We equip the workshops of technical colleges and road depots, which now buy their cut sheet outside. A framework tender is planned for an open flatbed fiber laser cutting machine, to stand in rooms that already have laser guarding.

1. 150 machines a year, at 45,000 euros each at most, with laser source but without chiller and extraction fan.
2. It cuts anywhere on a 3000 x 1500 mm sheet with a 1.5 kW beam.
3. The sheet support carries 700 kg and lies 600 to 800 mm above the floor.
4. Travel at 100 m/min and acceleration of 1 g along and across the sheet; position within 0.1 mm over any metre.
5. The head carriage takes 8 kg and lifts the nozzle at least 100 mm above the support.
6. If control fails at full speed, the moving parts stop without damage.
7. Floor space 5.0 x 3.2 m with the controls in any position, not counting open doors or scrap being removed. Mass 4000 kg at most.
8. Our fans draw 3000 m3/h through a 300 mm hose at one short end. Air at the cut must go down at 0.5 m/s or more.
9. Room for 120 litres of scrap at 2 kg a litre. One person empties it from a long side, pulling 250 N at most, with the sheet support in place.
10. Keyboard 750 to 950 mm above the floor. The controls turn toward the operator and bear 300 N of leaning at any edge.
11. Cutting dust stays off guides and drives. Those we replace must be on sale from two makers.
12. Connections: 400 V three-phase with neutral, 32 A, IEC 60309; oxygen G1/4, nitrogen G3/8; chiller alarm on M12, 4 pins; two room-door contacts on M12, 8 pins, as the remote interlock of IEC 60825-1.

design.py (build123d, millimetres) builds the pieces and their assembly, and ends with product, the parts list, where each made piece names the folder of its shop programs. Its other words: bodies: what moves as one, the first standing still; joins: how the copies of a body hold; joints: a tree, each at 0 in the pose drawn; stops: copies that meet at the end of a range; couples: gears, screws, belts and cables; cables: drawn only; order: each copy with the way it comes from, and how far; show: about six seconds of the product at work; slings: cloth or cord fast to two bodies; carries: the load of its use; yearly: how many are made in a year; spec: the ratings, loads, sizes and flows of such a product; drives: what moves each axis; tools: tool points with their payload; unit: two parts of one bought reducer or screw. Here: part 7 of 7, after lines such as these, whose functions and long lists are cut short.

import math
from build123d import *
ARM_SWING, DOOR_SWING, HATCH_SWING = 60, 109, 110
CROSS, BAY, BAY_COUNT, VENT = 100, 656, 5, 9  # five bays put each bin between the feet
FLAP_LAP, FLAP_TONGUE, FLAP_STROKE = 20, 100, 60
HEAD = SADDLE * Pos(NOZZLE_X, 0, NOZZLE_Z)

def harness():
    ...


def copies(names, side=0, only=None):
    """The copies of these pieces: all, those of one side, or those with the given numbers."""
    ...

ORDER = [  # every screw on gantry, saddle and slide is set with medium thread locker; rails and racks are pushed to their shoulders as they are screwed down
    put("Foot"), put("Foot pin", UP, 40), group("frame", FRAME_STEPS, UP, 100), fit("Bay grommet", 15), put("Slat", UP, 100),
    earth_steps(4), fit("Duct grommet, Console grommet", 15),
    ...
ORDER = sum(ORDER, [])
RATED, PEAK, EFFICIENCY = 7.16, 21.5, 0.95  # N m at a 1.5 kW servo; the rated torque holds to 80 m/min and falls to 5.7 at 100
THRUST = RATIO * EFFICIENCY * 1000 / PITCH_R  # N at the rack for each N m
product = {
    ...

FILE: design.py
    "drives": [
        *[{"joint": axis, "by": [f"Servo motor-{i}", f"Servo rotor-{i}"], "rated": round(RATED * THRUST), "peak": round(PEAK * THRUST), "speed": 1667}
          for i, axis in enumerate("YYX", 1)],
        {"joint": "Z", "by": ["Z motor-1", "Z motor rotor-1"], "rated": 718, "peak": 2150, "speed": 500, "brake": True},
        {"joint": "focus", "by": ["Cutting head-1", "Lens cell-1"], "rated": 30, "peak": 60, "speed": 100},
        *[{"joint": f"flap {n}", "by": [f"Flap cylinder-{n}", f"Flap piston-{n}"], "rated": 225, "peak": 290, "speed": 300} for n in range(1, BAY_COUNT + 1)],
    ],
    "stops": [{"joint": "console", "at": at, "between": ["Stop pin-1", "Pivot bracket-1"]} for at in (-ARM_SWING, 0)],
    "slings": [[copy, *bodies] for names, bodies in (("Front Y bellows, Rear Y bellows, Y chain", ("bed", "gantry")),
                                                     ("Left X bellows, Right X bellows, X chain", ("gantry", "saddle")), ("Z chain", ("saddle", "slide")))
               for copy in copies(names)],
    "tools": [{"on": "Nozzle-1", "at": list(HEAD.position), "payload_kg": 4.5}],  # with the head, the slide's 8 kg
    "carries": [{"on": copies("Slat"), "newtons": 7000}],
    # Rails
    #   3 x 400 V 32 A with neutral: inlet, main switch, breaker and filter, all of four poles; the phases go on through both contactors to the fuse block.
    #     Its 16 A fuses feed the three large drives (3 A each, 16 A peak to each motor on 1.5 mm2), the 10 A fuses the laser source (8 A).
    #   230 V, from one phase to the neutral bar, which is fed from the filter: a 6 A fuse for the Z drive (8.5 A peak on 0.75 mm2), and one
    #     ahead of the contactors for the power supply.
    #   Earth: inlet to earth bar, which is screwed to the cabinet; from there a lead each to the frame, the left cap, both doors, filter, power supply and
    #     drives, and a core in each motor lead, the source's lead, the head lead and the console's 24 V lead.
    #   24 V 8.8 A from the power supply: panel PC 2.5 A, motion controller with focus motor, height sensor and flap valves 1.2 A, safety relay and contactor
    #     coils 0.6 A, fan 0.1 A; through a contact of the safety relay, terminal board 2.2 A (brake 0.3, two gas valves 0.7, oil pump 0.8, sensors 0.2).
    # Loads
    #   Left Y, right Y, X and Z motor and encoder: a lead each from its own drive, through the Y chain; X and Z also through the X chain.
    #   Z brake: board output 1, two cores in the Z motor lead. Gas valves: outputs 2 and 3, gas lead. Oil pump: output 4; its level switch: input 10.
    #   Proportional valve: 0 to 10 V from the motion controller, in the gas lead. Flap valves: five outputs of the motion controller, which opens the bay under the head.
    #   Y home and front limit: board inputs 1 and 2; Y rear limit: input 3. X and Z switches: sensor box, signal lead, inputs 4 to 8.
    #   Source ready: its control lead, input 9.
    #   Chiller: its contact, closed while flow and temperature are right, lies on pins 1 and 4 of the chiller socket. Its lead goes to an input of the motion
    #     controller, which enables the beam only while it is closed.
    #   Focus motor, its encoder and the height preamplifier: motion controller, head lead through all three chains.
    #   Emergency stop: two channels in the console lead to the safety relay. At once it opens both channels of the source's interlock, starts the drives' quick
    #     stop (Y stands within 0.1 s) and drops the board's supply (the brake closes, the gas shuts off at the tail). After 0.5 s it opens both channels of each
    #     drive's safe torque off and drops both contactors. Their mirror contacts lie in the reset circuit, so a welded one bars the restart.
    #   Guard (the remote interlock of IEC 60825-1): the two contacts of the laser room's door or light barrier lie on pins 1-2 and 3-4 of the guard socket,
    #     one in series with each channel of the emergency stop.
    #   The other two buttons are reset, to the relay, and start and pause, which runs on to the motion controller with the relay's state.
    # Hoses
    #   Oxygen and nitrogen: valve block on the tail; from there one hose through all three chains to the head (PTFE in stainless braid, 10 x 6, 150 bar, oil-free).
    #   Water from the chiller and back: straight to the source's panel, and 6 x 4 from the tail through all three chains to the head.
    #   Air, 8 x 6 at 6 bar: tail, along the duct to the five flap valves.
    #   Oil: pump, Y chain, distributor on the right base, and on to those of the left base, the saddle and the slide. They meter it to all twelve
    #     guide blocks, the ball nut and the three racks.
    "cables": harness(),
    "order": ORDER,
    "show": [
        {"move": {"Z": 100}, "seconds": 0.4},
        {"move": {"Y": -900, "X": -600, "flap 1": FLAP_STROKE}, "seconds": 1.2},
        {"move": {"Z": -6, "focus": -6}, "seconds": 0.4},
        {"move": {"X": 300}, "seconds": 0.9, "steady": True},
        *[{"move": {"Y": -900 + 600 * n, f"flap {n}": 0, f"flap {n + 1}": FLAP_STROKE}, "seconds": 0.4, "steady": True} for n in range(1, BAY_COUNT)],
        {"move": {"X": -600}, "seconds": 0.9, "steady": True},
        {"move": {"Z": 100, "focus": 6}, "seconds": 0.4},
        {"move": {"Y": 0, "X": 0, f"flap {BAY_COUNT}": 0}, "seconds": 1.1},
        {"move": {"Z": 0, "focus": 0}, "seconds": 0.3},
    ],
    "spec": {"grams": 3000000,
             "volts": 400, "watts": 12000},
}
